**Product**
A driverless four-wheel-drive orchard carrier with a picking arm. It drives between the rows, picks fruit and puts it in a harvest crate.

**Who and why**
Growers can't find enough pickers. We are a young company and want working vehicles with pilot growers next season. They will be repaired in the field, and details will change between batches.

**Volume and cost**
- 10 vehicles a year.
- Premium product: field reliability comes before price.

**Picking**
- Fruit 60 to 90 mm across, up to 1 kg.
- Fruit up to 2.2 m above ground and 1.1 m to either side of the vehicle's centreline.
- No more than 12 N on the fruit at any contact.

**Carrying and driving**
- One full crate, 730 x 480 x 280 mm, 50 kg of fruit, lifted out without tools.
- 5 kW of drive power from a 52 V battery system; no mains on board.
- At least 15 km/h; stop from that speed within 4 m.
- Climb and hold a 30% slope with a full crate.
- Turn within a 4 m radius, without tearing up the grass.
- Keep all wheels bearing with one on a 150 mm hump.
- Recovery pull of 3 kN, front or rear; at the front corners also 30° off line.
- Four hours' work per charge; recharge within 10 hours from a 60 V DC supply.

**Size and mass**
- At most 1,300 mm wide with wheels straight, and 2,100 mm long without the arm.
- At least 200 mm clear under the hull at ride height.
- At most 400 kg empty.

**Must fit**
- Common ATV wheels: 24 x 8-12 tyres, four M10 studs on a 110 mm circle.
- Other deck tools: M8 fixings at 100 mm pitch.

**Safety, weather, service**
- Emergency stop to ISO 13850, from both sides, behind and by radio. One failed contact must not defeat it.
- Rain, mud and dust.
- Arm off in 30 minutes with hand tools.

**Maker**
A small metal fabrication and machining shop. No budget for injection moulds or dies.

# The design

**What the slope and the row ask for**

I size the drive for 430 kg: a vehicle of about 380 kg and 50 kg of fruit. On a 30% slope, with a tenth of the weight as rolling resistance, it needs 430 × 9.81 × (0.287 + 0.10) = 1.63 kN, or about 500 Nm at the wheels.

Four hub motors would remove the shafts, but they need four inverters, put their weight outside the springs, and leave each motor only its own quarter of the power. I take one 5 kW motor, a 7.5:1 transfer gearbox and a 4:1 final drive at each axle. At 4,500 rpm the 30:1 total gives 150 rpm at the wheels, which is 17 km/h on a 305 mm tyre radius. Rated propeller torque of 275 Nm becomes 1,100 Nm at the wheels, twice what the slope needs. If one axle loses its grip, the other shaft may see the whole 415 Nm peak, so both are bought for 500 Nm.

The gearbox has no centre differential. At full lock the front wheels run about 12% farther than the rear ones, so the tyres must slip by that much; turf may mark, and tarmac will scrub them.

Skid steering would be simpler still, and would tear the headland at every turn. So the front wheels steer, 33° inside and 23° outside. The outer tyre then runs at 1,270 / sin 23° + 160 = 3.4 m. The steering servo gives 60 Nm, 110 at peak, on a 75 mm pitman lever. Through the knuckles' 90 mm arms that is 72 Nm, or 132 at peak. Turning the wheels at standstill on dry, hard ground may take about 0.7 × 2.1 kN × 0.08 m = 118 Nm. The control therefore steers while rolling.

**Four corners from one set of parts**

A live axle has fewer joints, but a hump under one wheel tilts its partner, and the 8 kg final drive rides outside the springs. Double wishbones, 310 mm long, give 170 mm of wheel travel. One wheel on a 150 mm hump asks each corner for about 150 / 4 = 38 mm.

The spring rate is about 30 N/mm. Fitted 51 mm short, and with the damper moving 0.53 as far as the wheel, each spring holds 0.8 kN at its wheel, or about 327 kg of sprung mass on four. At full bump the wire reaches 8 × 2,930 × 55.5 / (π × 8.5³) = 674 MPa, and about 830 with the coil's curvature. That is high, and fatigue life is an open question: before release, the stress range from full rebound to full bump must be checked against the fatigue limit of the wire's grade, and the spring changed if it fails.

Each wishbone is one 22 x 3 mm S355 tube, bent three times and closed by a straight tube between its eyes. The knuckle is milled from 7075 aluminium and is alike above and below its axis, so one part serves all four corners.

The frame is 30 x 30 x 2 mm tube with 4 mm laser-cut bulkheads. Welding moves things, so the pivot holes are reamed in line afterwards. Fitted bolts with 11 mm shanks carry braking in shear: 3.3 kN on 11 x 4 mm of plate is 75 MPa. Shims take up the welded bays, and also the 28 mm damper forks round their 25.8 mm eyes.

For recovery, a hook in a front side ring pulls 1.5 kN sideways, 111 mm ahead of the bulkhead. The 10 x 73 mm tow plate sees 166 Nm / 1,217 mm³ = 137 MPa. An 8 mm beam runs behind the thin bulkhead from one plate to the other.

**A long arm for a light fruit**

The farthest fruit lies √(1,172² + 1,100²) = 1,607 mm from a shoulder 1,028 mm above ground. Many industrial arms of that reach carry ten times our fruit and weigh over 50 kg, so I build a lighter one. Six axes let the hand approach a fruit from any side. With 785 and 695 mm links, the grip centre reaches 785 + 695 + √(256² + 235²) = 1,827 mm.

At full stretch 1 kg of fruit takes 18 Nm at the shoulder. The 1.8 Nm motor through 160:1, at about 70% efficiency, gives 200 Nm. That leaves 182 Nm, or 18.5 kg·m, for the arm's own weight, so every gram beyond the elbow counts. The spring-applied brake holds 2.5 × 160 = 400 Nm. The elbow has 75 Nm and the wrist joints 25 Nm each.

The base joint turns about an upright axis, yet takes the shoulder's torque as tilt, up to 430 Nm. Its reducer therefore has a wider output bearing, good for 580 Nm.

The upper arm is a 90 x 3 mm 6061 tube. At 430 Nm the section through its 20 mm cable hole sees about 32 MPa, and under 100 with the hole's stress concentration.

The housings and quarter bends are sand-cast in A356 with walls from 4 mm up. Milling could make the outsides, but the curved inside of a bend is awkward to reach from its two ends. Only the ends are machined. Tubes are bonded in, with two dowels at each end as a second hold.

Each joint is built on the bench as a cartridge. Diamond pins clock the parts that already centre on a pilot; round ones would fight the pilot over small errors in the hole spacing.

**Holding without bruising**

Three fingers with rubber pads press with 9 N each. At a friction of 0.6 that holds 16 N, against 9.8 N of fruit, and the tips also hook behind it. One actuator pulls a grooved brass spool that moves all three. It needs 3 × 9 × 110 / 15 = 198 N and can give 600. Its current limit caps the three forces together, but not the share of any one finger. The fingers, palm and hand body are sintered PA12, which needs no tooling and is easily changed for another crop.

**Panels, deck and wiring**

At ten vehicles a year the fenders and side pods are vacuum-formed in 4 mm ASA, with leaning walls and 16 mm edge radii to suit the tool. The top cover is folded from 2 mm aluminium. Two 75 x 35 mm rails carry M8 stations every 100 mm for the arm, the crate's cradle and other tools.

The crate drops between flared straps. Where a strap runs 85 mm past its bar, 0.36 N/mm × 85² / 2 on 80 mm³ gives 16 MPa at rest.

Two batteries of 51.8 V and 55 Ah lie low on either side. Arm power and bus run through 10 mm bores in the joints. Beside those leads there is no room for the hand's 8 mm cable, which runs outside in plugged loops as far as the last joint. Branches may catch it. A torn lead is quickly changed, but it stops the picking, so the loops need a guard. Its shape, which must leave every joint its full range, is still to be worked out.

The stop board has two channels, one in the plus and one in the minus, each with its own relay and contactor. Either one cuts the drives and applies the brakes.

**Building and reaching it again**

The welded frame takes the stop board and the drive line first, then the corners, steering and dampers, then the cover and the electric units, which drop through a 230 mm wide hatch. Wheels, rails, the arm's pedestal with its base joint, the crate and the rest of the arm follow. For service behind the main lid, the cradle comes off first. To remove the arm, I take off four block caps, undo four M8 bolts and pull two plugs.

**Check against the brief**

The model that follows still lacks the cable's guard and the two changes that I ask for below, and all three hold up its release.

- Fruit size: met on geometry; the open tips leave about 107 mm, and the pads close to about 41.
- Reach: met, 1,827 mm against 1,607.
- 1 kg in the hand: to be tested, once the arm has been weighed.
- 12 N contact limit: not met; 9 N with all three fingers bearing, but one alone could press with 27 N. A lower current limit doesn't cure it: at 12 N in all, friction holds 0.6 × 12 = 7.2 N of the fruit's 9.8. Each finger needs a force limit of its own, above 9.8 / (3 × 0.6) = 5.4 N and below 12. Still to be worked out is a preloaded spring in each, with its travel and its room beside the pivot; the limit is then to be tested on fruit.
- Crate: fit and tool-free lifting met, with 4 mm of play on each side; 50 kg over rough ground to be tested.
- Power and supply: met, 5 kW and 52 V, with no mains.
- Speed: met on gearing, 17 km/h. Stopping in 4 m: to be tested.
- 30% slope: drive torque met; grip and parking brake to be tested.
- Turning: radius met, 3.4 m; grass not met, as the coupled axles force 12% of slip on the tyres. The transfer gearbox needs a centre differential that locks for climbing and parking, within the 20 kg left under the mass limit. Still to be worked out are its room, as the splined sockets leave 80 − 2 × 28 = 24 mm between them in the case, and a lock that holds without power; the marks on grass at full lock are then to be tested.
- 150 mm hump: met on travel, 38 mm of about 85 each way; wheel loads to be tested.
- 3 kN recovery: the side plate holds, with 137 MPa against S235's yield of 235; welds and bulkheads need a proof pull.
- Four hours: allows 5.7 kWh / 4 = 1.4 kW on average; to be tested. Recharge: 110 / 17 = 6.5 hours before tapering; to be tested.
- Width 1,165 mm and length 1,880 mm, both over the tyres: met.
- Clearance: met, 233 mm under the belly screws. The lower ball joints beside the wheels hang at about 180.
- Mass: budget 362 kg, but the parts add up nearer 380. Under 400 on paper; to be added up again with the centre differential and the cable's guard, and weighed.
- Wheels and deck fixings: met, with 24 x 8-12 tyres, four M10 studs on 110 mm, and M8 every 100 mm.
- Emergency stop: two channels, three buttons and radio are there; conformity to be tested.
- Weather and 30-minute arm removal: to be tested.
- Price: not costed.

Besides the springs, three details are to be tried on the first samples: the arm brakes' 0.05 mm of play on their flats, for wear; the block caps' 0.15 mm fit, for hold; and the current-sensing tracks on the servo boards, for heat. Raw laser-cut edges can cut a hand during building or repair, so the shop breaks every one within reach on the loose blanks, before welding and painting. Tyre to fender is an estimated 8 mm at full bump and lock, which the first vehicle must confirm.

design.py (build123d, millimetres) builds the pieces and their assembly, and ends with product, the parts list, where each made piece names the folder of its shop programs. Part 1 of 5:

FILE: design.py
"""Driverless four-wheel-drive carrier with a six-axis fruit-picking arm."""

import functools
from collections import namedtuple
from contextlib import contextmanager
from math import acos, asin, atan2, cos, degrees, pi, radians, sin, sqrt, tan

from build123d import *


# Wheels and suspension. The nose points to -y.
WHEELBASE, TRACK = 1270, 960
TYRE_R, TYRE_W, TYRE_PITCHES = 305, 205, 16
AXLE_Y = WHEELBASE / 2
KINGPIN_X, BALL_SPAN = 420, 100
LINK, DROOP = 310, 14
BUMP, REBOUND = 16, 17  # degrees of the wishbones, 170 of wheel travel
PIVOT_X = KINGPIN_X - LINK * cos(radians(DROOP))
DRIVE_Z = TYRE_R + LINK * sin(radians(DROOP))
BAY = 120  # half the room between the two bulkheads of an axle
SHIM, SHIM_T = 30, 1  # picked from 0.2 to 2 thick to suit the welded bay
LEG_D, LEG_WALL, LEG_Y, LEG_BEND, LEG_KNEE, LEG_ANGLE = 22, 3, 96, 45, 60, 18
EYE, EYE_R, EYE_L, EYE_BORE, PIVOT_D = 30, 3, 40, 22, 18
PIVOT_L, PIVOT_TUBE = 2 * (BAY - SHIM_T), (25, 2.5)
PIVOT_FIT, PIVOT_BOLT, PIVOT_SEAT = 11, (12.5, 30), 9  # DIN 609 M10 x 30: its fitted shank, the lengths of shank and bolt, and its seat in the shaft
BALL_SEAT, BALL_GROOVE, STUD_RISE = 34, 32.3, 25  # the groove: DIN 471, 34 x 1.5
NOSE_T, BALL_FLANGE = (8, 10), (-LEG_D / 2, 3)  # lower and upper wishbone: the nose plate, and its ball joint's flange from the ball toward the knuckle
STUD_D, STUD_TAPER, STUD_TAPER_L = 14, 1 / 8, 16  # the 1:8 taper of the ball joints' and rod ends' studs
TAPER_SEAT, TAPER_SEAT_L, TAPER_FLANGE = 18, 14.5, (22, 2)
STUD_WASHER = (28, 10.5, 4)  # DIN 6340 M10, hardened: it carries the nut's 20 kN across the bush's seat
DAMPER_FOOT, DAMPER_HEAD, DAMPER_GAP, DAMPER_SEAT = (190, 40), (176, 681), 26, 38
DAMPER_FORK = DAMPER_GAP + 2 * SHIM_T  # between the welded bridges or lugs: a shim on each side of the eye sets its end play
SPRING_D, SPRING_WIRE, SPRING_COILS, SPRING_FREE = 64, 8.5, 10, 224
LUG_T = 4
ARM_GUARD_LEAN, ARM_GUARD_HOLES, ARM_GUARD_STRIP = 8, [(10, 24), (85, 24)], ((0, -6), (95, 34), 3)  # along the leg from its knee, and up
ARM_GUARD_FOLD = [(0, -12), (0, 76), (-10, 122)]
ARM_GUARD_SHAPE = [(-18, -13), (118, -13), (96, 72), (96, 80), (58, 124), (-48, 124), (-38, 80), (-38, 72)]
BOOT_GUARD_T, BOOT_GUARD_H, BOOT_GUARD_KNEE, BOOT_GUARD_TIP = 2, 80, -10, (-70, -84)

# Wheel ends, measured outward from the kingpin
HUB_BEARING = (30, 55, 32)  # DAC 30 55 32
BEARING_X, DISC_X, DISC_T, DISC_D, DISC_PCD = 32, 74, 4, 190, 71
DISC_BOLT_SHOULDER = (10, 6.5)
WHEEL_X, AXLE_NUT_X = 104, 90
SPLINE, SPLINE_MODULE, SPLINE_TEETH = 22, 1.25, 16  # DIN 5480 22 x 1.25 x 16, on all shafts of the drive line and the steering
WHEEL_PCD, WHEEL_PILOT, STUD_KNURL = 110, 60, 12  # 4 x M10 x 1.25 on 110, the usual ATV wheel face
EAR_T, STEER_ARM, STEER_ARM_T, STUD_LAND = 16, (-15, 90), 16, 18
CALIPER_FACE, CALIPER_BACK, CALIPER_HOLES = 46, 58, [(48, -30), (48, 30)]

# Steering
STEER_Y, PITMAN, PITMAN_Z, PITMAN_T, TIE_D, TIE_L = 15, (25, 75), 465, 15, 18, 330
STEER_HOLES = [(x, z) for x in (-45, 45) for z in (517, 567)]
ANCHOR_T, ANCHOR_W, ANCHOR_TOP = 5, 120, 582

# Drive line and battery
FINAL_RATIO, TRANSFER_RATIO, SHAFT_SOCKET = 4, 7.5, 28
SHAFT_WAY, SHAFT_DROP = 54, 14  # a propeller shaft goes in through both bulkheads, so much lower that it passes under the tow ring
FINAL_HOLES = [(x, z) for x in (-42, 42) for z in (-32, 32)]
STAY_HOLES, FINAL_STAY = [(x, z) for x in (-35, 35) for z in (-25, 25)], 34
GEARBOX_Y, GEARBOX_L, MOTOR_Z, MOTOR_SQUARE = -110, 80, 535, 82
GEARBOX_FEET = [(x, y) for x in (-40, 40) for y in (-25, 25)]
BATTERY, BATTERY_X = (190, 310, 300), 220
BATTERY_FEET = [(x, y) for x in (-70, 70) for y in (-120, 120)]

# Frame of 30 x 30 x 2 tube and 4 plate
TUBE, TUBE_WALL, PLATE = 30, 2, 4
KEEL_X, KEEL_Z, RAIL_X, DECK_Z = 80, 240, 212, 727
END_Y = AXLE_Y + BAY + PLATE
POST_Y, BRACE_RUN, TOW_RIB_Z = 175, 297, 446
TOW_BEAM_X, TOW_BEAM_Z, TOW_BEAM_T, TOW_BEAM_W = 150, 305, 8, 34  # its ends stay 4 inside the arm guards at full bump
CROSS_TUBE_Y = (-POST_Y, GEARBOX_Y + GEARBOX_L / 2 + TUBE / 2, POST_Y)
FLOOR_T, PAN_T, BELLY_T = 3, 2, 3
FLOOR_Z, PAN_Z = KEEL_Z + 2 * TUBE + FLOOR_T, DECK_Z - TUBE + PAN_T
STAY_D, STAY_Z = 14, (520, 655)
BELLY_Y, COVER_SCREW_Y = (-700, 0, 700), (-700, -400, 400, 700)
BOXES = {"Computer": (-280, (160, 150, 70)), "Converter": (-140, (160, 90, 45)), "Inverter": (40, (160, 250, 74)), "Contactor box": (230, (150, 110, 68)), "Charger": (395, (160, 200, 68))}
BOX_FOOT, BOX_WELL = 4, 12
FAN, FAN_Y, FAN_HOLES = (120, 25), BOXES["Inverter"][0], [(x, y) for x in (-52.5, 52.5) for y in (-52.5, 52.5)]
STOP_BOARD, STOP_BOARD_Y, STOP_BOARD_HOLES = (120, 90), -461, [(x, y) for x in (-40, 40) for y in (-40, 40)]
HOOD, HOOD_WALL, HOOD_EAR, HOOD_GAP, HOOD_TAPE = (190, 96, 46), 2.5, 102, 2.1, (6, 3)
STOP_LANES = {"brake": -34, "tail button": -17, "contactors": 0, "key": 17, "computer": -34, "inverter": -17, "radio": 0, "supply": 17, "button": 34}  # of its terminals, on -X and on +X
STOP_LEADS = [(x, y) for x in (-78, 78) for y in sorted(set(STOP_LANES.values()))]
SOCKET_OUT, SOCKET_Z, STANDOFF, WAY = 12, PAN_Z + 21, 16, (48, 96)
GROMMETS = {"Lead grommet": (10, 5, PAN_T), "Lamp grommet": (10, 5, PLATE), "Deck grommet": (13, 9, PAN_T)}  # hole, bore and sheet
CABLE_BEND, CAN_D, HAND_CABLE_D, INNER_LEAD_D, COMPUTER_LEAD, DECK_WAY = 3.6, 2, 8, 5, 23, (-250, -560)

# Bodywork
COVER_T, COVER_R, COVER_Y, FLANGE_LEAN = 2, 3, 781, 5
SPINE_Z, FLANGE = 778, (292, 703)
FLANGE_FOOT = (FLANGE[0] - 63 * tan(radians(FLANGE_LEAN)), FLANGE[1] - 63)
COVER_HALF = [(137, SPINE_Z), (160, 755), (160, DECK_Z + COVER_T), (266, DECK_Z + COVER_T), FLANGE, FLANGE_FOOT]
COVER_STAY_Y, COVER_STAY_LEG, COVER_STAY_SCREW = 370, 28, 19  # the last two: down the cover's bevel
HATCH_X, HATCH_LAP, HATCH_SCREW_X = 115, 14, 123
HATCHES = {"Front lid": ((-560, -445), (-550, -455)), "Main lid": ((-375, 500), (-365, -150, 140, 490))}  # opening and screws, along y
NOSE_Y, LOOP_T, LOOP_FLOOR, LOOP_LIP, LOOP_EDGE, PANEL_T = 805, 40, 18, 5, 4, 5
LOOP_OUT = [(140, 783, 10), (166, 757, 10), (166, 735, 6), (269, 735, 10), (298, 706, 10), (298, 640, 10), (254, 602, 8), (195, 481, 10), (135, 464)]
LOOP_IN = [(135, 489), (177, 501, 6), (231, 620, 8), (272, 652, 6), (272, 690, 6), (257, 704, 6), (139, 704, 5), (139, 742, 6), (128, 753, 6)]
PANEL_HALF = [(136, 776), (158, 754), (158, 727), (265, 727), (290, 702), (290, 644), (247, 607), (189, 488), (135, 472), (133, 486)]
LOOP_SCREWS, LOOP_TOP_SCREW = [(s * x, z) for s in (-1, 1) for x, z in ((242, 716), (208, 548))], (108, 773)
NOSE_CAMERAS, TAIL_CAMERA, RADAR, LAMPS = [(-170, 668), (170, 668)], (0, 668), (0, 590), [(-205, 676), (205, 676)]  # cameras and radars look through the panels
PANEL_SEAM, SPACER_SPIGOT = [(139, 702), (112, 686)], 7
FENDER_T, FORM_R = 4, 16
FENDER_CREST = [(-178, 675), (-25, 772), (135, 791), (215, 782), (290, 740), (345, 660), (395, 520), (445, 320)]  # from the axle toward the middle, and height
FENDER_TIP, FENDER_HEM, FENDER_X, FENDER_SIDE = (-190, 660), (440, 320), 562, (1, 0.02, 0.06)
FENDER_INNER, FENDER_OUTER = (398, 398, 398, 398, 370, 326, 326), 520  # the creases on either side of the crest
FENDER_ARCH = [(-260, 596), (-32, 732), (135, 738), (200, 730), (256, 696), (298, 632), (348, 505), (402, 330), (402, 250)]
FENDER_INNER_ARCH = [(-260, 640), (225, 640), (285, 570), (325, 480), (352, 350), (352, 250)]
FENDER_SCREWS, FENDER_STAY_T, FENDER_STAY_X, FENDER_STAY_Z = [(y, 660) for y in (20, 120, 220)], 5, (343, 440), 485
POD_T, POD_X, POD_FACE, POD_NOTCH = 4, 262, 440, 285
POD_PANEL, POD_PANEL_Y, POD_PANEL_Z, POD_WINDOW = (140, 190, 30), 76, 585, 44
AERIAL, POD_TOP, POD_SLOPE = (318, 200), 741, 4
POD_SEAM = (364, 1.5, 0.8)  # its place across the vehicle, width and depth
GUARD_T, GUARD_Y, GUARD_NOSE, GUARD_Z, GUARD_SLOPE, GUARD_X = 4, 766, 885, (236, 488), 22, 129
GUARD_SCREW_X, GUARD_SCREW_RUN = (45, 72), 40
GUARD_SHOULDER_X, GUARD_SHOULDER_SLOPE, GUARD_SLOT_FLOOR = 74, 12, 16
HOOP_D, HOOP_WALL, HOOP_Y, HOOP_BEND = 30, 2.5, 822, 60
HOOP_HALF, HOOP_COLLAR, HOOP_SCREW = [(74, 678), (146, 500), (146, 351)], 6, 22
RING_D, RING_BORE, RING_W, SIDE_RING, MIDDLE_RING, TOW_T = 84, 40, 28, (850, 298), (868, 434), 10

# Rails, arm mount and crate
RAIL, RAIL_WALL, RAIL_Z, RAIL_L, RAIL_Y, RAIL_PITCH, RAIL_HOLES = (75, 35), 3, 775, 1460, 40, 100, 14
RAIL_POST_Y = (-510, -310, 190, 590)
RAIL_TOP = RAIL_Z + RAIL[1]
ARM_Y, BLOCK, BLOCK_WALL, BLOCK_L, BLOCK_BOLT, BLOCK_CAP_SCREW = -410, (75, 130), 4, 440, 200, 4.5
CROSS_Z, CROSS_TIP, CROSS_NOTCH, CROSS_EDGE, CROSS_SCREWS = (858, 936), (150, 206), 90, 4, [(y, z) for y in (-178, 178) for z in (878, 916)]
SLEEVE_HOLE, WASHER_T = 16, 1.6
CRATE, CRATE_Y, CRATE_BAR, CRATE_BAR_WALL, CRATE_BAR_L, CRATE_BOLT_Y = (730, 480, 280), 140, 35, 3, 560, 150
STRAP_T, STRAP_W, STRAP_X, STRAP_PLAY, STRAP_STOP, STRAP_FLARE = 4, 30, 120, 4, 30, (11, 22)  # the crate's cradle
CRATE_Z = RAIL_TOP + CRATE_BAR + STRAP_T
SPINE_UNITS = {"Arm socket": (112, ARM_Y), "Satellite aerial": (0, 570), "Stop button": (0, 700)}
ARM_CABLE_D, ARM_CABLE_Z, ARM_PLUG_L, ARM_GLAND_Z, ARM_LOOP, MAST_H = 9, 818, 40, 807, 180, 325

# Arm
BASE_SEAM_Z, SHOULDER_Z = 941, 1028
UPPER_ARM, FOREARM = 785, 695
SHOULDER_LEAN, FOREARM_DIP, WRIST_CLOCK, HAND_LEAN, HAND_CRANK = 35, 19.5, 45, 35, 35
UPPER_TUBE, FORE_TUBE, CABLE_ENTRY, ENTRY_D, ENTRY_CLOCKS = (90, 3), (75, 2.5), 260, 20, (-25, 160)
SEAM, CAST_WALL, BLEND, GLUE_GAP, LEAD_IN = 0.5, 4, 5, 0.1, 0.5
HUB_H, HUB_FLOOR, HUB_SCREW_Z, HUB_SCREW_ANGLES = 17, 6, 9, (30, 150, 210, 330)
COLLAR_D, COLLAR_EDGE, COLLAR_RISE = 166, 2, HUB_FLOOR + SEAM  # the round step under the shoulder: the flange of the base joint's hub
HUB_BUSH = (10, 12, 18)  # bore, seat and flange
CAP_H, CAP_SPIGOT, CAP_SCREW_DEPTH = 14, 9, 4
CAP_CORD, CAP_GROOVE = 2.5, (2, 6.5, 9.8)  # an O-ring squeezed by 20%: the gland's depth, and where it starts and ends
JOINT_SEAL, SEAL_PRESS = 3, 0.3  # the square rebate round each seam, and how far its lip is bent
LINK_PIN, RING_PIN, HUB_PIN = (5, 10), (3, 16), (4, 10)  # the dowels that clock tubes, joints and hubs
RING_PIN_HOLE, HUB_PIN_HOLE = 4, 5  # the depths of a reducer's two H7 dowel holes
DIAMOND_PLAY, DIAMOND_FLANK = 0.04, 30  # the head of a diamond pin, which is the dowel beside a pilot
DIAMOND_LAND, DIAMOND_PRESS = 1 / 4, 1 / 200  # its lands and its shank's interference (s6 in H7), as shares of its diameter
GLAND, GLAND_H, GLAND_NECK, SADDLE_L = 16, 11, 8, 24  # M16 x 1.5
GLAND_WALL, GLAND_NUT, GLAND_BOSS = 4, (19, 3), 27
COUPLING, PLUG_H = (12, 5, 13), 24  # M12 x 1 to IEC 61076-2-101, from and to, at each end of the hand's outside leads
HAND_COUPLING, HAND_PLUG_TAIL = (8, 2.5, 8), (10, 11.5)  # M8 x 1 to IEC 61076-2-104 in the last hub, and where the angle plug's lead leaves

# One joint in three sizes. Where the arm's weight hangs on it, its reducer is of the stronger long-cup kind, longer by extra
# The base joint bears all of the shoulder's torque as tilt, and has a wider output bearing (race) round the same gear (out_d)
Size = namedtuple("Size", "d length extra ring_pcd ring_screw ring_screws out_d race out_pcd out_screw out_screws hub_d rim hub_screw stator rotor stack can_d board board_pcd plug plug_pitch plug_h lead lead_pitch ratio")
LARGE = Size(112, 40, 0, 103, 4, 12, 82, 82, 60, 6, 8, 112, 11, (6, 16), 76, (34, 44), 26, 83, 64, 57, 23, 7.2, 20, 3, 6, 160)
BASE = LARGE._replace(d=142, ring_pcd=132, race=112, out_pcd=76)
LONG = LARGE._replace(extra=22)
MEDIUM = Size(85, 34, 18, 76, 4, 8, 60, 60, 42, 5, 8, 85, 10, (5, 16), 60, (26, 34), 26, 66, 64, 57, 23, 7.2, 20, 3, 6, 100)
SMALL = Size(70, 27, 0, 63, 3, 4, 46, 46, 34, 4, 4, 70, 8, (4, 12), 50, (22, 28), 18, 54, 52, 45, 19.5, 5, 18, 2, 4.6, 100)
ROTOR_BEARING, WAVE_SPRING = (17, 26, 5), (22.6, 25.6, 1.5)  # 6803, and its preload spring as fitted
SHAFT_GROOVE, BORE_GROOVE, SNAP_RING, GROOVE_W = 16.4, 26.8, (1.75, 1.2), 1.3  # snap rings SW 17 and SB 26, which fix the front bearing both ways
SHAFT_SEAL, TUBE_SEAL = (17, 28, 4), (12, 16, 3)  # they keep the reducer's grease from motor, brake and board
PILOT_H, PILOT_STEP, WAVE_L, WAVE_GAP = 1.5, 3, 7, 1  # the bearing plate's pilot in the reducer's ring, and the wave generator over it
JOINT_FLANGE, RING_RECESS, SHAFT_END, SHAFT_FLATS, SHAFT_BORE, CABLE_TUBE = 4, 5, 16, 15, 13, (12, 1)
BRAKE_L, BRAKE_PILOT, BRAKE_SPOT, BRAKE_FLOAT = 12, 22, 1, 1
SPACER_L, BOARD_T, BOARD_HOLE, POWER_SOCKET_H, CAN_SOCKET_H = 8, 1.6, 14, 10, 4

# A housing is a cross of two barrels: along Z from its socket to a cap, along Y from a cap to the joint that it holds.
Cross = namedtuple("Cross", "d start end socket socket_depth waist back_d back front_d seam size rebate", defaults=[0])
SHOULDER = Cross(128, BASE_SEAM_Z + COLLAR_RISE + SEAM - SHOULDER_Z, 68, BASE.hub_d, HUB_H - SEAM, 118, 112, -72, 124, 140, LONG, JOINT_SEAL)
ELBOW = Cross(104, -68, 58, UPPER_TUBE[0] + 2 * GLUE_GAP, 26, 96, 100, -59, 100, 118, MEDIUM)
WRIST = Cross(90, -68, 52, FORE_TUBE[0] + 2 * GLUE_GAP, 28, 82, 88, -68, 84, 86, SMALL)
HEAD = Cross(88, -56 + SEAM, 52, SMALL.d, HUB_H - SEAM, 46, 80, -56, 84, 68, SMALL)
# A quarter bend starts along Z on a joint's hub and leaves along X.
Bend = namedtuple("Bend", "d collar rise radius run socket socket_depth size")
SHOULDER_BEND = Bend(104, 124, 84, 58, 140, UPPER_TUBE[0] + 2 * GLUE_GAP, 52, LARGE)
ELBOW_BEND = Bend(94, 100, 76, 52, 128, FORE_TUBE[0] + 2 * GLUE_GAP, 50, MEDIUM)
WRIST_BEND = Bend(84, 84, 86, 60, 108, None, None, SMALL)

# Hand, measured along its own axis from the middle of the dome
DOME_Z, DOME_D, PALM_D, PALM_Z = 36, 58, 60, (27, 72)
FINGER_PIVOT, FINGER_LEVER, FINGER_TONGUE, FINGER_SHUT = (23, 62), 15, 11, 19
FINGER_BACK = [(32, 66), (52, 94), (67, 124), (72, 156), (61, 186)]
FINGER_FACE = [(55, 185), (62, 150), (50, 120), (28, 92), (14, 74)]  # the tip hooks in behind the fruit
PAD = (22, 32, 2)

PITCH = {2.5: 0.45, 3: 0.5, 4: 0.7, 5: 0.8, 6: 1, 8: 1.25, 10: 1.5, 12: 1.75, 20: 1.5}
CLEAR = {2.5: 2.9, 3: 3.4, 4: 4.5, 5: 5.5, 6: 6.6, 8: 9, 10: 11}
SUNK_HEAD = {3: 6.72, 4: 8.96, 5: 11.2, 6: 13.44}  # ISO 10642
CLINCH = {4: (5.4, 7.9, 2), 5: (6.4, 8.7, 2), 6: (8.7, 11, 4)}  # hole, body and its height
X, Y, Z = Vector(1, 0, 0), Vector(0, 1, 0), Vector(0, 0, 1)
CUT = Mode.SUBTRACT


# ---------------------------------------------------------------- features

Hole = namedtuple("Hole", "at along d depth tap blind ream sink")
drilled = []


def piece(make):
    """Builds a piece once, and keeps the list of its drilled holes with it."""

    @functools.cache
    @functools.wraps(make)
    def build(*sizes):
        drilled.append([])
        part = make(*sizes)
        part.holes = drilled.pop()
        return part

    return build


def path(points, closed=True):
    """Lines through corners (x, y); a third number rounds that corner."""
    corners, marks = [Vector(p[0], p[1]) for p in points], []
    for k, (point, corner) in enumerate(zip(points, corners)):
        if len(point) < 3 or not point[2]:
            marks.append((corner,))
            continue
        a, b = (corners[k - 1] - corner).normalized(), (corners[(k + 1) % len(corners)] - corner).normalized()
        r, half = point[2], radians(a.get_angle(b)) / 2
        marks.append((corner + a * (r / tan(half)), corner + (a + b).normalized() * (r / sin(half) - r), corner + b * (r / tan(half))))
    edges = []
    for mark, after in zip(marks, marks[1:] + marks[:1] * closed):
        edges += [Edge.make_three_point_arc(*mark)] if len(mark) > 1 else []
        edges += [Edge.make_line(mark[-1], after[0])] if (mark[-1] - after[0]).length > 1e-6 else []
    return Wire(edges)


def sketch(points, plane=Plane.XY):
    """The face inside those corners, facing the way of its plane."""
    face = Face(path(points))
    return plane * (face if face.normal_at().Z > 0 else -face)


def both_sides(half):
    """An outline from its right half."""
    return [*half, *[(-p[0], *p[1:]) for p in reversed(half)]]


def rounded(w, h, r, at=(0, 0)):
    return [(at[0] + x * w / 2, at[1] + y * h / 2, r) for x, y in ((1, 1), (-1, 1), (-1, -1), (1, -1))]


def polygon(sides, across_flats):
    return circle(across_flats / cos(radians(180 / sides)), sides)


def circle(pcd, count, start=0):
    """Places on a bolt circle."""
    return [(pcd / 2 * cos(a := radians(start + 360 * k / count)), pcd / 2 * sin(a)) for k in range(count)]


def spline(hub):
    """The involute outline of a splined shaft, or of its hub with 0.04 of backlash."""
    m, angle = SPLINE_MODULE, radians(30)
    pitch, involute = m * SPLINE_TEETH / 2, lambda a: tan(a) - a
    thick = pi * m / 2 + (SPLINE - 2 * pitch - 1.1 * m) * tan(angle) + (0.02 if hub else -0.02)
    tip = SPLINE / 2 - 0.1 * m * (not hub)
    flank = [(r, thick / 2 / pitch + involute(angle) - involute(acos(pitch * cos(angle) / r))) for r in (tip - m, tip - m / 2, tip)]
    tooth = [(r, -a) for r, a in flank] + flank[::-1]
    return [(r * cos(turn := a + 2 * pi * (k + 0.5) / SPLINE_TEETH), r * sin(turn)) for k in range(SPLINE_TEETH) for r, a in tooth]


def beside(points, gap):
    """The line that runs gap to the left of an open line."""
    corners = [Vector(p[0], p[1]) for p in points]
    normals = [Z.cross(b - a).normalized() for a, b in zip(corners, corners[1:])]
    return [tuple(c + (a + b) * (gap / (1 + a.dot(b))))[:2] for c, a, b in zip(corners, normals[:1] + normals, normals + normals[-1:])]


def folded(line, t, r):
    """The section of a sheet that is folded along this middle line, with inside radius r."""
    turns = [0, *[(Vector(*b) - Vector(*a)).cross(Vector(*c) - Vector(*b)).Z for a, b, c in zip(line, line[1:], line[2:])], 0]
    sides = [[(*p, turn and (r if turn * side > 0 else r + t)) for p, turn in zip(beside(line, side * t / 2), turns)] for side in (1, -1)]
    return sides[0] + sides[1][::-1]


def turned(profile, axis=Axis.Z, mode=Mode.ADD):
    """Revolves corners (radius, height) about an axis."""
    radial = X if abs(axis.direction.X) < 0.9 else Y
    return revolve(sketch(profile, Plane(axis.position, x_dir=radial, z_dir=radial.cross(axis.direction))), axis, mode=mode)


def rod(at, along, d, length, mode=Mode.ADD):
    add(Solid.make_cylinder(d / 2, length, Plane(at, z_dir=along)), mode=mode)


def block(lo, hi, mode=Mode.ADD):
    add(Solid.make_box(*(Vector(hi) - Vector(lo)), Plane(lo)), mode=mode)


def cut_holes(spots, d, plane=Plane.XY):
    """Round holes right through a sheet."""
    add([Solid.make_cylinder(d / 2, 60, Plane(plane.from_local_coords((*p, -30)), z_dir=plane.z_dir)) for p in spots], mode=CUT)


def drill(spots, along, d, depth, tap=False, blind=False, ream=False, sink=0):
    """Drilled holes. A blind one ends in the drill's point; a blind thread has three pitches of plain hole under it."""
    tools = []
    for at in spots:
        core, floor = ((d - PITCH[d]) / 2, depth + 3 * PITCH[d]) if tap and blind else (d / 2, depth)
        mouth = [(sink / 2, -2), (sink / 2, 0), (d / 2, (sink - d) / 2)] if sink else [(d / 2, -1)]
        profile = [(0, mouth[0][1]), *mouth, (d / 2, depth), *([(core, depth), (core, floor)] if floor > depth else []), (0, floor + 0.6 * core * blind)]
        tools.append(Plane(at, z_dir=along) * Solid.revolve(sketch(profile, Plane.XZ), 360, Axis.Z))
        drilled[-1].append(Hole(Vector(at), Vector(along).normalized(), d, depth, tap, blind, ream, sink))
    add(tools, mode=CUT)


def radial(angle):
    return Vector(cos(radians(angle)), sin(radians(angle)))


def faceted(facets, inset):
    """A convex body inside planes (point, outward normal), all edges rounded, less a skin of inset."""
    core = Solid.make_box(4000, 4000, 4000, Plane((-2000, -2000, -2000)))
    for point, normal in facets:
        core = core.split(Plane(Vector(point) - Vector(normal).normalized() * FORM_R, z_dir=normal), Keep.BOTTOM)
    return core.offset_3d([], FORM_R - inset, kind=Kind.ARC)


def seated(facets, seat):
    """Facets of a formed panel as they lie on its tool, which stands on z = 0."""
    return [(seat.to_local_coords(Vector(p)), seat.to_local_coords(seat.origin + Vector(n)).normalized()) for p, n in facets] + [(Vector(0, 0, -45), -Z)]


def formed(bodies, wall):
    """A shell over one or more convex bodies that run into each other."""
    add([faceted(facets, 0) for facets in bodies])
    add([faceted(facets, wall) for facets in bodies], mode=CUT)
    split(bisect_by=Plane.XY)


def drill_panel(seat, screw, d, wall):
    """A screw's hole in a formed panel that lies on its seat."""
    drill([seat.to_local_coords(screw.origin)], seat.to_local_coords(seat.origin - screw.z_dir), d, wall + 1.5)


def box_tube(w, h, wall, length):
    """Rectangular tube along Y, about the origin."""
    extrude(sketch(rounded(w, h, 1.5 * wall), Plane.XZ), length / 2, both=True)
    extrude(sketch(rounded(w - 2 * wall, h - 2 * wall, wall / 2), Plane.XZ), length / 2, both=True, mode=CUT)


def bent_tube(line, d, wall):
    start = Plane(line @ 0, z_dir=line % 0)
    sweep(Face(Wire.make_circle(d / 2, start), [Wire.make_circle(d / 2 - wall, start)]), line)


# ---------------------------------------------------------------- frame

@piece
def make_keel_tube():
    with BuildPart() as p:
        box_tube(TUBE, TUBE, TUBE_WALL, 2 * END_Y)
        drill([(0, y, -TUBE / 2) for y in BELLY_Y], Z, 3.8, TUBE_WALL + 1)
    return p.part


@piece
def make_deck_tube():
    with BuildPart() as p:
        box_tube(TUBE, TUBE, TUBE_WALL, 2 * END_Y)
        drill([(0, y, TUBE / 2) for y in COVER_SCREW_Y], -Z, 3.8, TUBE_WALL + 1)
    return p.part


@piece
def make_cross_tube():
    with BuildPart() as p:
        box_tube(TUBE, TUBE, TUBE_WALL, 2 * RAIL_X + TUBE)
    return p.part


POST_L = DECK_Z - TUBE - FLOOR_Z


@piece
def make_frame_post():
    with BuildPart() as p:
        box_tube(TUBE, TUBE, TUBE_WALL, POST_L)
        drill([(0, 0, TUBE / 2)], -Z, 4, TUBE_WALL + 1)  # vent for welding
    return p.part


BRACE_L = BRACE_RUN * sqrt(2)


@piece
def make_frame_brace():
    with BuildPart() as p:
        box_tube(TUBE, TUBE, TUBE_WALL, BRACE_L + 2 * TUBE)
        for end in (-1, 1):
            split(bisect_by=Plane((0, end * BRACE_L / 2, 0), z_dir=(0, -end, -1)))
        drill([(0, 0, -TUBE / 2)], Z, 4, TUBE_WALL + 1)  # vent for welding
    return p.part


def bulkhead(side):
    """A plate across the frame, notched for the four long tubes, with the holes of the wishbones' pivots."""
    w, top = TUBE / 2 + 0.2, DECK_Z - 2
    keel = [(KEEL_X - w, KEEL_Z), (KEEL_X - w, KEEL_Z + TUBE), (KEEL_X + w, KEEL_Z + TUBE), (KEEL_X + w, KEEL_Z)]
    extrude(sketch(both_sides([*keel, *side, (RAIL_X - w, DECK_Z - TUBE), (RAIL_X - w, top)])), PLATE)
    drill([(s * PIVOT_X, DRIVE_Z + z, PLATE) for s in (-1, 1) for z in (-BALL_SPAN, BALL_SPAN)], -Z, PIVOT_FIT, PLATE + 1, ream=True)
    extrude(sketch(rounded(SHAFT_WAY, SHAFT_WAY + SHAFT_DROP, 26, (0, DRIVE_Z - SHAFT_DROP / 2))), PLATE, mode=CUT)


@piece
def make_end_bulkhead():
    with BuildPart() as p:
        w = TUBE / 2 + 0.2
        bulkhead([(120, KEEL_Z, 10), (156, 262, 10), (156, 470, 20), (226, 540, 20), (262, 640, 20), (262, DECK_Z - 2, 6), (RAIL_X + w, DECK_Z - 2), (RAIL_X + w, DECK_Z - TUBE)])
        for s in (-1, 1):
            extrude(sketch([(s * x, z, 12) for x, z in ((25, 520), (110, 520), (185, 622), (25, 622))]), PLATE, mode=CUT)
            extrude(sketch(rounded(56, 110, 12, (s * 77, DRIVE_Z - 10))), PLATE, mode=CUT)
        cut_holes([(x, DRIVE_Z + z) for x, z in STAY_HOLES], CLEAR[8])
        cut_holes(LOOP_SCREWS, SPACER_SPIGOT)
        cut_holes([*NOSE_CAMERAS, TAIL_CAMERA, RADAR], 20.5)
        cut_holes(LAMPS, GROMMETS["Lamp grommet"][0])
    return p.part


@piece
def make_inner_bulkhead():
    with BuildPart() as p:
        bulkhead([(120, KEEL_Z, 10), (146, 262, 10), (146, 520, 20), (RAIL_X + TUBE / 2, 660, 20), (RAIL_X + TUBE / 2, DECK_Z - TUBE)])
        extrude(sketch(both_sides([(130, 600, 12), (165, 675, 12)])), PLATE, mode=CUT)
        cut_holes([(x, DRIVE_Z + z) for x, z in FINAL_HOLES] + STEER_HOLES, CLEAR[8])
    return p.part


@piece
def make_gusset():
    """Leads the pull of the upper wishbones from an inner bulkhead into a keel tube"""
    with BuildPart() as p:
        extrude(sketch([(0, KEEL_Z + 3), (110, KEEL_Z + 3, 4), (110, KEEL_Z + TUBE, 10), (14, 530, 6), (0, 530)]), PLATE)
    return p.part


@piece
def make_tow_rib():
    """Spreads the pull of a middle tow ring to the wishbones' pivots"""
    with BuildPart() as p:
        extrude(sketch([(TOW_T / 2, 0), (108, 0), (108, 10, 4), (30, 40, 10), (TOW_T / 2, 40)]), PLATE)
    return p.part


@piece
def make_tow_beam():
    """Stands on edge behind the front bulkhead, from one side tow plate to the other, and takes the bending of a pull off line"""
    with BuildPart() as p:
        extrude(sketch(both_sides([(TOW_BEAM_X, 0), (TOW_BEAM_X, 14, 3), (TOW_BEAM_X - 24, TOW_BEAM_W, 20)])), TOW_BEAM_T)
    return p.part


@piece
def make_tow_gusset():
    """Leads the tow beam's pull into a keel tube"""
    with BuildPart() as p:
        h = TOW_BEAM_Z - KEEL_Z - TUBE
        extrude(sketch([(0, 0), (2 * TOW_BEAM_W, 0), (2 * TOW_BEAM_W, 5), (TOW_BEAM_W - 4, h), (0, h)]), TOW_BEAM_T)
    return p.part


@piece
def make_damper_bridge():
    with BuildPart() as p:
        x, z = DAMPER_HEAD
        edge = RAIL_X - TUBE / 2
        extrude(sketch(both_sides([(x - 55, z + 10, 10), (x - 14, z - 16, 14), (edge, z - 16, 14), (edge, DECK_Z - 3)])), LUG_T)
        cut_holes([(-x, z), (x, z)], 10.4)
    return p.part


@piece
def make_floor_plate():
    with BuildPart() as p:
        edge, end = RAIL_X + TUBE / 2 + 6, POST_Y + TUBE / 2 + 6
        extrude(sketch(both_sides([(edge, -end, 5), (edge, -160, 5), (BATTERY_X + 90, -150, 10), (BATTERY_X + 90, 150, 10), (edge, 160, 5), (edge, end, 5)])), FLOOR_T)
        extrude(sketch(rounded(100, 170, 15, (0, 50))), FLOOR_T, mode=CUT)
        cut_holes([(x, GEARBOX_Y + y) for x, y in GEARBOX_FEET] + [(s * BATTERY_X + x, y) for s in (-1, 1) for x, y in BATTERY_FEET], CLEAR[8])
    return p.part


def box_feet(size):
    return [(s * (size[0] / 2 - 15), s * (size[1] / 2 - 15)) for s in (-1, 1)]


def pan_ways():
    """The slots that take the cables down beside each unit's sockets."""
    return [(s * (w / 2 + SOCKET_OUT + WAY[0] / 2), y) for y, (w, _, _) in BOXES.values() for s in (-1, 1)]


@piece
def make_deck_pan():
    with BuildPart() as p:
        extrude(sketch(rounded(2 * RAIL_X - TUBE, 2 * (AXLE_Y - BAY - PLATE) - 2, 5)), PAN_T)
        cut_holes([(x, at + y) for at, size in BOXES.values() for x, y in box_feet(size)], CLINCH[5][0])
        cut_holes([(x, STOP_BOARD_Y + y) for x, y in STOP_BOARD_HOLES], 4.2)
        cut_holes([SPINE_UNITS["Arm socket"]], GROMMETS["Deck grommet"][0])
        cut_holes([(x, STOP_BOARD_Y + y) for x, y in STOP_LEADS], GROMMETS["Lead grommet"][0])
        cut_holes([(s * HOOD_EAR, STOP_BOARD_Y) for s in (-1, 1)], 3.1)
        extrude([sketch(rounded(*WAY, 10, at)) for at in pan_ways()], PAN_T, mode=CUT)
    return p.part


@piece
def make_rail_post():
    with BuildPart() as p:
        h = RAIL_Z - DECK_Z
        turned([(0, 0), (10, 0), (10, h - 1), (9, h), (0, h)])
        drill([(0, 0, h)], -Z, 8, 20, tap=True, blind=True)
    return p.part


STAY_L = POD_FACE - POD_T - RAIL_X - TUBE / 2


@piece
def make_pod_stay():
    with BuildPart() as p:
        rod((0, 0, 0), Z, STAY_D, STAY_L)
        drill([(0, 0, STAY_L)], -Z, 6, 15, tap=True, blind=True)
    return p.part


@piece
def make_belly_plate():
    with BuildPart() as p:
        extrude(sketch(rounded(2 * KEEL_X + TUBE + 4, 2 * END_Y - 10, 15)), BELLY_T)
        cut_holes([(s * KEEL_X, y) for s in (-1, 1) for y in BELLY_Y], 5.5)
        cut_holes([(0, y) for y in (-AXLE_Y, -300, 300, AXLE_Y)], 30)
    return p.part


@piece
def make_tow_ring():
    with BuildPart() as p:
        a, b, w = RING_BORE / 2, RING_D / 2, RING_W / 2
        turned([(a, -w + 3), (a + 3, -w), (b, -w, 9), (b, w, 9), (a + 3, w), (a, w - 3)])
    return p.part


HOOP_FOOT = HOOP_HALF[-1][1] - HOOP_COLLAR


@piece
def make_side_tow_plate():
    with BuildPart() as p:
        y, _ = SIDE_RING
        extrude(sketch([(END_Y, 272), (y - 10, 272), (y - 10, HOOP_FOOT), (END_Y, HOOP_FOOT)]), TOW_T)
        cut_holes([SIDE_RING], RING_D + 0.2)
    return p.part


@piece
def make_middle_tow_plate():
    with BuildPart() as p:
        y, z = MIDDLE_RING
        extrude(sketch([(END_Y, z - 26), (y - 20, z - 26), (y - 20, z + 16), (END_Y, z + 34)]), TOW_T)
        cut_holes([MIDDLE_RING], RING_D + 0.2)
    return p.part


HOOP_LINE = [(*p, HOOP_BEND * (0 < k < 5)) for k, p in enumerate(both_sides(HOOP_HALF[::-1]))]


@piece
def make_hoop():
    with BuildPart() as p:
        bent_tube(path(HOOP_LINE, closed=False), HOOP_D, HOOP_WALL)
        x, foot = HOOP_HALF[-1]
        for s in (-1, 1):
            drill([(s * (x + HOOP_D / 2), foot + HOOP_SCREW, 0)], X * -s, CLEAR[6], HOOP_WALL + 1.5)
    return p.part


@piece
def make_hoop_spigot():
    """The hoop slides over it, so that it comes off for the nose"""
    with BuildPart() as p:
        r = HOOP_D / 2 - HOOP_WALL - 0.3
        turned([(0, -HOOP_COLLAR), (HOOP_D / 2, -HOOP_COLLAR), (HOOP_D / 2, 0), (r, 0), (r, 44), (r - 1, 46), (0, 46)])
        drill([(r, 0, HOOP_SCREW)], -X, 6, 2 * r + 1, tap=True)
    return p.part


TAB_T, TAB_W = 3, 30
TAB_LEG = Vector(cos(radians(GUARD_SLOPE)), -sin(radians(GUARD_SLOPE)))
TAB_FOLD = beside([(0, -34), (0, 0), tuple(TAB_LEG * (GUARD_SCREW_RUN + 11))[:2]], -TAB_T / 2)


@piece
def make_guard_tab():
    with BuildPart() as p:
        extrude(sketch(folded(TAB_FOLD, TAB_T, TAB_T)), TAB_W / 2, both=True)
        drill([TAB_LEG * GUARD_SCREW_RUN], TAB_LEG.cross(Z), CLINCH[6][0], TAB_T + 1)
    return p.part


# ---------------------------------------------------------------- suspension and steering

LEG_LINE = [(EYE / 2, LEG_Y), (LEG_KNEE, LEG_Y, LEG_BEND), (LEG_KNEE + LEG_Y / tan(radians(LEG_ANGLE)), 0, LEG_BEND), (LEG_KNEE, -LEG_Y, LEG_BEND), (EYE / 2, -LEG_Y)]


def leg_side(side):
    """Where the guard's strip lies on a leg of the lower wishbone: 0 at its knee, X along the leg (toward the ball for side 1, away from it for -1), Y out from it."""
    out = radial(side * (90 - LEG_ANGLE))
    return Plane((LEG_KNEE, side * LEG_Y, 0), x_dir=out.cross(Z), z_dir=Z).location * Rot(ARM_GUARD_LEAN, 0, 0) * Pos(0, LEG_D / 2, 0)


@piece
def make_wishbone_tube():
    with BuildPart() as p:
        bent_tube(path(LEG_LINE, closed=False), LEG_D, LEG_WALL)
    return p.part


PIVOT_TUBE_L = 2 * LEG_Y - EYE_L


@piece
def make_pivot_tube():
    """Joins the eyes and closes the wishbone to a triangle: braking at 0.8 g then stresses its legs to 105 MPa"""
    with BuildPart() as p:
        d, wall = PIVOT_TUBE
        rod((0, 0, -PIVOT_TUBE_L / 2), Z, d, PIVOT_TUBE_L)
        rod((0, 0, -PIVOT_TUBE_L / 2), Z, d - 2 * wall, PIVOT_TUBE_L, CUT)
    return p.part


@piece
def make_guard_strip():
    """Takes the arm guard's screws, so that the leg stays undrilled"""
    with BuildPart() as p:
        (x0, z0), (x1, z1), t = ARM_GUARD_STRIP
        extrude(sketch(rounded(x1 - x0, z1 - z0, 4, ((x0 + x1) / 2, (z0 + z1) / 2))), t)
        cut_holes(ARM_GUARD_HOLES, CLEAR[5])
    return p.part


@piece
def make_wishbone_eye():
    with BuildPart() as p:
        extrude(sketch(rounded(EYE, EYE, EYE_R)), EYE_L / 2, both=True)
        drill([(0, 0, EYE_L / 2)], -Z, EYE_BORE, EYE_L + 1, ream=True)
    return p.part


def crank(upper):
    """The angle by which a wishbone's tube is turned toward the knuckle from the line through its pivot and ball."""
    return degrees(asin((LEG_D / 2 + BALL_FLANGE[upper]) / LINK))


def ball_reach(upper):
    return LINK * cos(radians(crank(upper)))


@piece
def make_wishbone_nose(upper):
    """The plate on the point of a wishbone: the ball joint's seat. The upper one is the floor of the damper's lugs, and its waist passes the rim at full lock and rebound."""
    with BuildPart() as p:
        half = [(165, 70, 5), (246, 22, 30), (LINK + 26, 28, 24)] if upper else [(218, 52, 5), (250, 43, 30), (LINK + 26, 24, 22)]
        extrude(sketch([(x, -y, r) for x, y, r in half] + half[::-1]), NOSE_T[upper])
        cut_holes([(ball_reach(upper), 0)], BALL_SEAT)
    return p.part


@piece
def make_damper_lug():
    with BuildPart() as p:
        foot = LEG_D / 2 + NOSE_T[True] - Vector(DAMPER_FOOT[0], 0, DAMPER_FOOT[1]).rotate(Axis.Y, -crank(True)).Z
        extrude(sketch(both_sides([(22, foot), (14, 15, 12)])), LUG_T)
        cut_holes([(0, 0)], 10.4)
    return p.part


BUSH_FLANGE = PIVOT_L / 2 - 0.3 - LEG_Y - EYE_L / 2  # faced to suit the welded arm


@piece
def make_pivot_bush():
    with BuildPart() as p:
        a, b = PIVOT_D / 2 + 0.1, EYE_BORE / 2 + 0.04  # 0.12 of play is left once it is pressed in
        turned([(a, -30), (b - 0.5, -30), (b, -29), (b, 0), (14, 0), (14, BUSH_FLANGE), (a + 0.5, BUSH_FLANGE), (a, BUSH_FLANGE - 0.5)])
    return p.part


@piece
def make_pivot_shaft():
    """A fitted bolt stands in each end and in the bulkhead: 3.3 kN of braking bear on the plate with 75 MPa, and 20 kN of preload on the end face with 160."""
    with BuildPart() as p:
        r, half = PIVOT_D / 2, PIVOT_L / 2
        turned([(0, -half), (r - 0.5, -half), (r, 1 - half), (r, half - 1), (r - 0.5, half), (0, half)])
        for end in (-1, 1):
            drill([(0, 0, end * half)], Z * -end, 10, PIVOT_BOLT[1] - 2, tap=True, blind=True)
            rod((0, 0, end * half), Z * -end, PIVOT_FIT, PIVOT_SEAT, CUT)
    return p.part


@piece
def make_pivot_bolt():
    with BuildPart() as p:
        r, (shank, length), (wide, head) = PIVOT_FIT / 2 - 0.01, PIVOT_BOLT, HEADS["ISO4017"][10]
        turned([(0, -length), (5, -length), (5, -shank), (r, 0.5 - shank), (r, 0), (0, 0)])
        extrude(sketch(polygon(6, wide)), head)
    return p.part


STUD_FOOT, STUD_END = STUD_RISE - TAPER_FLANGE[1], STUD_RISE + EAR_T + STUD_WASHER[2] + 13


@piece
def make_ball_stud(ball):
    with BuildPart() as p:
        neck, top = ball / 2 - 7, STUD_FOOT + STUD_TAPER_L
        Sphere(ball / 2)
        turned([(0, 0), (neck, 0), (neck, STUD_FOOT - 4), (STUD_D / 2, STUD_FOOT - 1), (STUD_D / 2, STUD_FOOT), ((STUD_D - STUD_TAPER * STUD_TAPER_L) / 2, top), (5, top), (5, STUD_END), (0, STUD_END)])
    return p.part


@piece
def make_taper_bush():
    """The steel seat of a stud, whose nut draws the flange (below z = 0) against the eye"""
    with BuildPart() as p:
        (flange, t), seat = TAPER_FLANGE, TAPER_SEAT / 2 + 0.025
        small = STUD_D - STUD_TAPER * (t + TAPER_SEAT_L)
        turned([(STUD_D / 2, -t), (flange / 2, -t), (flange / 2, 0), (seat, 0), (seat, TAPER_SEAT_L - 1), (seat - 0.4, TAPER_SEAT_L), (small / 2, TAPER_SEAT_L)])
    return p.part


def ball_socket(ball):
    Sphere(ball / 2 + 0.05, mode=CUT)
    turned([(0, 0), (30 * sin(radians(66)), 30 * cos(radians(66))), (0, 30)], mode=CUT)


@piece
def make_ball_joint(upper):
    """The lower one is seated behind its ball, the upper one round it."""
    with BuildPart() as p:
        r, seat = BALL_SEAT / 2 + 0.02, BALL_FLANGE[upper]
        groove, back = seat - NOSE_T[upper], -16 if upper else -23
        turned([(0, back), (r - 1, back), (r, back + 1), (r, groove - 1.6), (BALL_GROOVE / 2, groove - 1.6), (BALL_GROOVE / 2, groove), (r, groove), (r, seat), (r + 2, seat), (r + 2, 5.5 if upper else 3), (r - 2, 6.5), (0, 6.5)])
        ball_socket(26)
    return p.part


@piece
def make_rod_end():
    with BuildPart() as p:
        turned([(0, -13), (11, -13), (15, -9), (15, 3), (13, 6), (0, 6)])
        rod((10, 0, 0), X, 12, 42)
        ball_socket(23)
    return p.part


@piece
def make_tie_rod():
    """The toe is set by half turns of a rod end, and locked by its thin nut."""
    with BuildPart() as p:
        rod((0, 0, -TIE_L / 2), Z, TIE_D, TIE_L)
        for end in (-1, 1):
            drill([(0, 0, end * TIE_L / 2)], Z * -end, 12, 28, tap=True, blind=True)
    return p.part


EAR_Z = BALL_SPAN - STUD_RISE
KNUCKLE_X = (STEER_ARM[0] - STUD_LAND, BEARING_X - 8, BEARING_X + HUB_BEARING[2] + 5)  # tip of the steering arm, back and front of the bearing's boss

KNUCKLE_SEAT = HUB_BEARING[1] - 0.03  # P7, as the knuckle grows when warm
BEARING_SHOULDER, CLIP_GROOVE = 49, (58, 2.15)  # DIN 472, 55 x 2


@piece
def make_knuckle():
    """Alike above and below its axis, so that one piece serves all four corners."""
    with BuildPart() as p:
        tip, back, front = KNUCKLE_X
        arm, end = STEER_ARM_T / 2, STEER_ARM[1] + STUD_LAND
        top = [(end, arm), (44, arm, 10), (36, 30, 15), (20, 40, 10), (20, EAR_Z), (-20, EAR_Z), (-20, 40, 10), (-CALIPER_FACE, 40, 3)]
        extrude(sketch(top + [(p[0], -p[1], *p[2:]) for p in reversed(top)], Plane.YZ.offset(back)), front - back)
        for s in (-1, 1):
            block((-20, -20, s * (EAR_Z - EAR_T / 2) - EAR_T / 2), (back, 20, s * (EAR_Z - EAR_T / 2) + EAR_T / 2))
            drill([(0, 0, s * EAR_Z)], Z * -s, TAPER_SEAT, EAR_T + 1, ream=True)
        block((tip, end - 2 * STUD_LAND, -arm), (back, end, arm))
        drill([(*STEER_ARM, arm)], -Z, TAPER_SEAT, STEER_ARM_T + 1, ream=True)
        seat, lip = KNUCKLE_SEAT / 2, BEARING_SHOULDER / 2
        turned([(0, back), (lip, back), (lip, BEARING_X), (seat, BEARING_X), (seat, front - LEAD_IN), (seat + LEAD_IN, front), (0, front)], Axis.X, CUT)
        rod((BEARING_X + HUB_BEARING[2], 0, 0), X, *CLIP_GROOVE, CUT)
        drill([(x, -CALIPER_FACE, z) for x, z in CALIPER_HOLES], Y, 8, 15, tap=True, blind=True)
    return p.part


@piece
def make_hub_bearing(outer):
    with BuildPart() as p:
        bore, outside, w = HUB_BEARING
        a, b = (21.55, outside / 2) if outer else (bore / 2, 21.5)
        turned([(a, 0), (b, 0), (b, w), (a, w)])
    return p.part


@piece
def make_circlip(bore, outside, t):
    with BuildPart() as p:
        turned([(bore / 2, 0), (outside / 2, 0), (outside / 2, t), (bore / 2, t)])
        block((0, -5, 0), (40, 5, t), CUT)
    return p.part


HUB_SEAT, DISC_PILOT, SPLINE_PILOT = HUB_BEARING[0] / 2 + 0.01, 52, 19
HUB_PROFILE = [(SPLINE_PILOT / 2, BEARING_X + 1), (HUB_SEAT - 1, BEARING_X + 1), (HUB_SEAT, BEARING_X + 2), (HUB_SEAT, BEARING_X + HUB_BEARING[2]), (20, BEARING_X + HUB_BEARING[2]), (20, DISC_X),
               (DISC_PILOT / 2 - 0.1, DISC_X), (DISC_PILOT / 2 - 0.1, DISC_X + DISC_T), (44, DISC_X + DISC_T), (44, WHEEL_X - 10, 2), (66, WHEEL_X - 10), (67, WHEEL_X - 9), (67, WHEEL_X - 1), (66, WHEEL_X),
               (WHEEL_PILOT / 2 - 0.1, WHEEL_X), (WHEEL_PILOT / 2 - 0.1, WHEEL_X + 5), (WHEEL_PILOT / 2 - 1, WHEEL_X + 6), (21, WHEEL_X + 6), (21, AXLE_NUT_X), (SPLINE_PILOT / 2, AXLE_NUT_X)]


@piece
def make_hub():
    with BuildPart() as p:
        turned(HUB_PROFILE)
        extrude(sketch(spline(True)), WHEEL_X, mode=CUT)
        drill([(*c, WHEEL_X) for c in circle(WHEEL_PCD, 4, 45)], -Z, STUD_KNURL, 11, ream=True)
        bolts, (shoulder, length) = [(*c, DISC_X + DISC_T) for c in circle(DISC_PCD, 4)], DISC_BOLT_SHOULDER
        drill(bolts, Z, 8, 16, tap=True, blind=True)
        drill(bolts, Z, shoulder + 0.1, length - DISC_T + 0.5, blind=True)
    return p.part


@piece
def make_wheel_stud():
    with BuildPart() as p:
        knurl = STUD_KNURL / 2 + 0.04
        turned([(0, -4), (8, -4), (8, 0), (knurl, 0), (knurl, 8), (5, 9), (5, 25), (0, 25)])
    return p.part


@piece
def make_brake_disc():
    with BuildPart() as p:
        rod((0, 0, 0), Z, DISC_D, DISC_T)
        cut_holes([(0, 0)], DISC_PILOT + 0.2)
        drill([(*c, DISC_T) for c in circle(DISC_PCD, 4)], -Z, DISC_BOLT_SHOULDER[0] + 0.1, DISC_T + 1)
        cut_holes(circle(108, 8, 22.5), 22)
    return p.part


DISC_BOLT_L = 17.5


@piece
def make_disc_bolt():
    """Its shoulder stands in the disc and the hub, and takes the brake's torque."""
    with BuildPart() as p:
        d, length = DISC_BOLT_SHOULDER
        turned([(0, -DISC_BOLT_L), (4, -DISC_BOLT_L), (4, -length), (d / 2, -length), (d / 2, 0), (7.5, 0), (7.5, 2.5), (6, 4), (0, 4)])
        extrude(sketch(polygon(6, 6), Plane.XY.offset(4)), -4, mode=CUT)
    return p.part


@piece
def make_caliper():
    with BuildPart() as p:
        x = CALIPER_HOLES[0][0]
        block((x - 12, -CALIPER_BACK, -40), (x + 12, -CALIPER_FACE, 40))
        block((x - 8, -72, -19), (x + 12, -CALIPER_BACK, 19))
        rod((x - 8, -84, 0), X, 40, 22)
        extrude(sketch([(-69, -34, 6), (-69, 34, 6), (-104, 34, 12), (-112, 0, 40), (-104, -34, 12)], Plane.YZ.offset(x + 13)), DISC_X + 17 - x - 13)
        rod((DISC_X - 0.5, 0, 0), X, DISC_D + 5, DISC_T + 1, CUT)
        drill([(x, -CALIPER_BACK, z) for x, z in CALIPER_HOLES], Y, CLEAR[8], 13)
    return p.part


BOOT_GUARD_LINE = [(x, -CALIPER_BACK - BOOT_GUARD_T / 2) for x in (CALIPER_HOLES[0][0] + 11, BOOT_GUARD_KNEE)] + [BOOT_GUARD_TIP]


@piece
def make_boot_guard():
    """Shields a front wheel's joint; its fork lies under the caliper's screws."""
    with BuildPart() as p:
        extrude(sketch(folded(BOOT_GUARD_LINE, BOOT_GUARD_T, COVER_R)), BOOT_GUARD_H / 2, both=True)
        tip, half = BOOT_GUARD_TIP[0], BOOT_GUARD_H / 2
        extrude([sketch([(tip + 26, s * (half + 1)), (tip - 2, s * (half + 1)), (tip - 2, s * (half - 16))], Plane.XZ) for s in (-1, 1)], 100, mode=CUT)
        extrude(sketch(rounded(40, 40, 3, (CALIPER_HOLES[0][0] + 10, 0)), Plane.XZ), 100, mode=CUT)
        cut_holes(CALIPER_HOLES, CLEAR[8], Plane.XZ.offset(CALIPER_BACK))
    return p.part


RIM_X = TRACK / 2 - KINGPIN_X


@piece
def make_rim():
    """12 x 6.5 steel wheel, about its middle plane."""
    with BuildPart() as p:
        barrel = [(165, -83), (152, -80), (152, -58), (138, -48), (138, 52), (152, 60), (152, 80), (165, 83)]
        turned(barrel + beside(barrel, 3)[::-1])
        face = WHEEL_X - RIM_X
        dish = [(WHEEL_PILOT / 2 + 0.1, face), (72, face), (80, face + 14), (92, face + 14), (98, face + 6), (112, face + 22), (132, face + 24), (149.5, face + 24)]
        turned(dish + beside(dish, 4)[::-1])
        drill([(*c, face + 4) for c in circle(WHEEL_PCD, 4, 45)], -Z, CLEAR[10], 5)
    return p.part


@piece
def make_tyre():
    """24 x 8-12 with three hooked lugs to a pitch on each half, the halves staggered."""
    w, r, toe = TYRE_W / 2, TYRE_R, 28
    section = lambda half: half + [(c[0], -c[1], *c[2:]) for c in reversed(half)]
    lugs = [(0, [(-toe, -12), (-12, -24), (toe, 24), (20, 46), (5, 40), (3, 25)]), (-3, [(-20, 54), (-3, 45), (14, 74), (15, 110), (-14, 110), (-9, 79)]), (8.5, [(-18, 62), (0, 52), (13, 77), (14, 110), (-13, 110), (-9, 82)])]
    crown = sqrt(r * r - toe * toe)
    tread = Solid.extrude(sketch(section([(246, w - 12), (252, w), (r - 24, w - 1), (r - 12, w - 15), (r - 4, 56), (crown, 20)]), Plane.XZ.offset(40)), Y * 80)
    blocks = []
    for side in (-1, 1):
        for angle, outline in lugs:
            lug = Solid.extrude(sketch([(t, side * z) for t, z in outline], Plane.YZ.offset(230)), X * 90).intersect(tread).solids()[0]
            blocks += [lug.rotate(Axis.Z, angle + degrees(atan2(toe, crown)) + (k + (side > 0) / 2) * 360 / TYRE_PITCHES) for k in range(TYRE_PITCHES)]
    with BuildPart() as p:
        turned(section([(152, 66), (152, 80), (165, 83), (212, w + 2, 70), (r - 28, w - 9, 30), (r - 12, 22, 130)]))
        add(blocks)
        turned(section([(150, 66), (168, 72), (215, w - 14), (r - 48, w - 22), (r - 26, 45)]), mode=CUT)
    return p.part


def damper_ends(angle=DROOP):
    """The two eyes of a damper (x, z), with the wishbones at that angle."""
    foot = Vector(PIVOT_X, 0, DRIVE_Z + BALL_SPAN) + Vector(DAMPER_FOOT[0], 0, DAMPER_FOOT[1]).rotate(Axis.Y, angle)
    return foot, Vector(DAMPER_HEAD[0], 0, DAMPER_HEAD[1])


DAMPER_SHORT, DAMPER_L, DAMPER_LONG = [(b - a).length for a, b in map(damper_ends, (DROOP - BUMP, DROOP, DROOP + REBOUND))]
SPRING_L = DAMPER_L - 2 * DAMPER_SEAT
PISTON_Z, DAMPER_D = DAMPER_SHORT - 30, 40  # from the rod's eye to the crown of the piston
SPRING_GUIDE = SPRING_D / 2 - SPRING_WIRE - 0.5


def damper_eye():
    rod((0, 0.1 - DAMPER_GAP / 2, 0), Y, 28, DAMPER_GAP - 0.2)
    rod((0, 0, 8), Z, 20, 16)
    rod((0, -20, 0), Y, 10.1, 40, CUT)


@piece
def make_damper_body():
    with BuildPart() as p:
        damper_eye()
        floor, roof = DAMPER_SHORT - PISTON_Z, DAMPER_LONG - PISTON_Z + 12
        rod((0, 0, 24), Z, DAMPER_D, roof + 12 - 24)
        rod((0, 0, floor), Z, 32.1, roof - floor, CUT)
        rod((0, 0, roof), Z, 12.1, 12, CUT)
    return p.part


@piece
def make_damper_rod():
    with BuildPart() as p:
        damper_eye()
        turned([(0, 20), (10, 20), (SPRING_D / 2, DAMPER_SEAT - 4), (SPRING_D / 2, DAMPER_SEAT), (SPRING_GUIDE, DAMPER_SEAT), (SPRING_GUIDE, DAMPER_SEAT + 6), (6, DAMPER_SEAT + 6),
                (6, PISTON_Z - 12), (16, PISTON_Z - 12), (16, PISTON_Z), (0, PISTON_Z)])
    return p.part


@piece
def make_spring_collar():
    with BuildPart() as p:
        turned([(DAMPER_D / 2, DAMPER_SEAT - 6), (SPRING_D / 2, DAMPER_SEAT - 6), (SPRING_D / 2, DAMPER_SEAT), (SPRING_GUIDE, DAMPER_SEAT), (SPRING_GUIDE, DAMPER_SEAT + 8), (DAMPER_D / 2, DAMPER_SEAT + 8)])
    return p.part


@piece
def make_road_spring():
    with BuildPart() as p:
        turned([(SPRING_D / 2 - SPRING_WIRE, 0), (SPRING_D / 2, 0), (SPRING_D / 2, SPRING_L), (SPRING_D / 2 - SPRING_WIRE, SPRING_L)])
    return p.part


ARM_GUARD_T = 2
ARM_GUARD_LINE = [(y + ARM_GUARD_T / 2, z) for y, z in ARM_GUARD_FOLD]


@piece
def make_arm_guard(hand):
    with BuildPart() as p:
        extrude(sketch(folded(ARM_GUARD_LINE, ARM_GUARD_T, COVER_R), Plane.YZ), 130, both=True)
        extrude(sketch([(hand * x, z) for x, z in ARM_GUARD_SHAPE], Plane.XZ), 20, both=True, mode=Mode.INTERSECT)
        cut_holes([(hand * x, z) for x, z in ARM_GUARD_HOLES], CLEAR[5], Plane.XZ)
    return p.part


@piece
def make_pitman_arm():
    with BuildPart() as p:
        x, y = PITMAN
        extrude(sketch(both_sides([(22, -22, 18), (x + 22, y + STUD_LAND, 15)])), PITMAN_T)
        extrude(sketch(spline(True)), PITMAN_T, mode=CUT)
        drill([(s * x, y, PITMAN_T) for s in (-1, 1)], -Z, TAPER_SEAT, PITMAN_T + 1, ream=True)
    return p.part


@piece
def make_toe_anchor():
    with BuildPart() as p:
        extrude(sketch(both_sides([(ANCHOR_W / 2, PITMAN_Z - 6, 8), (ANCHOR_W / 2, ANCHOR_TOP, 8)])), ANCHOR_T)
        cut_holes(STEER_HOLES, CLEAR[8])
    return p.part
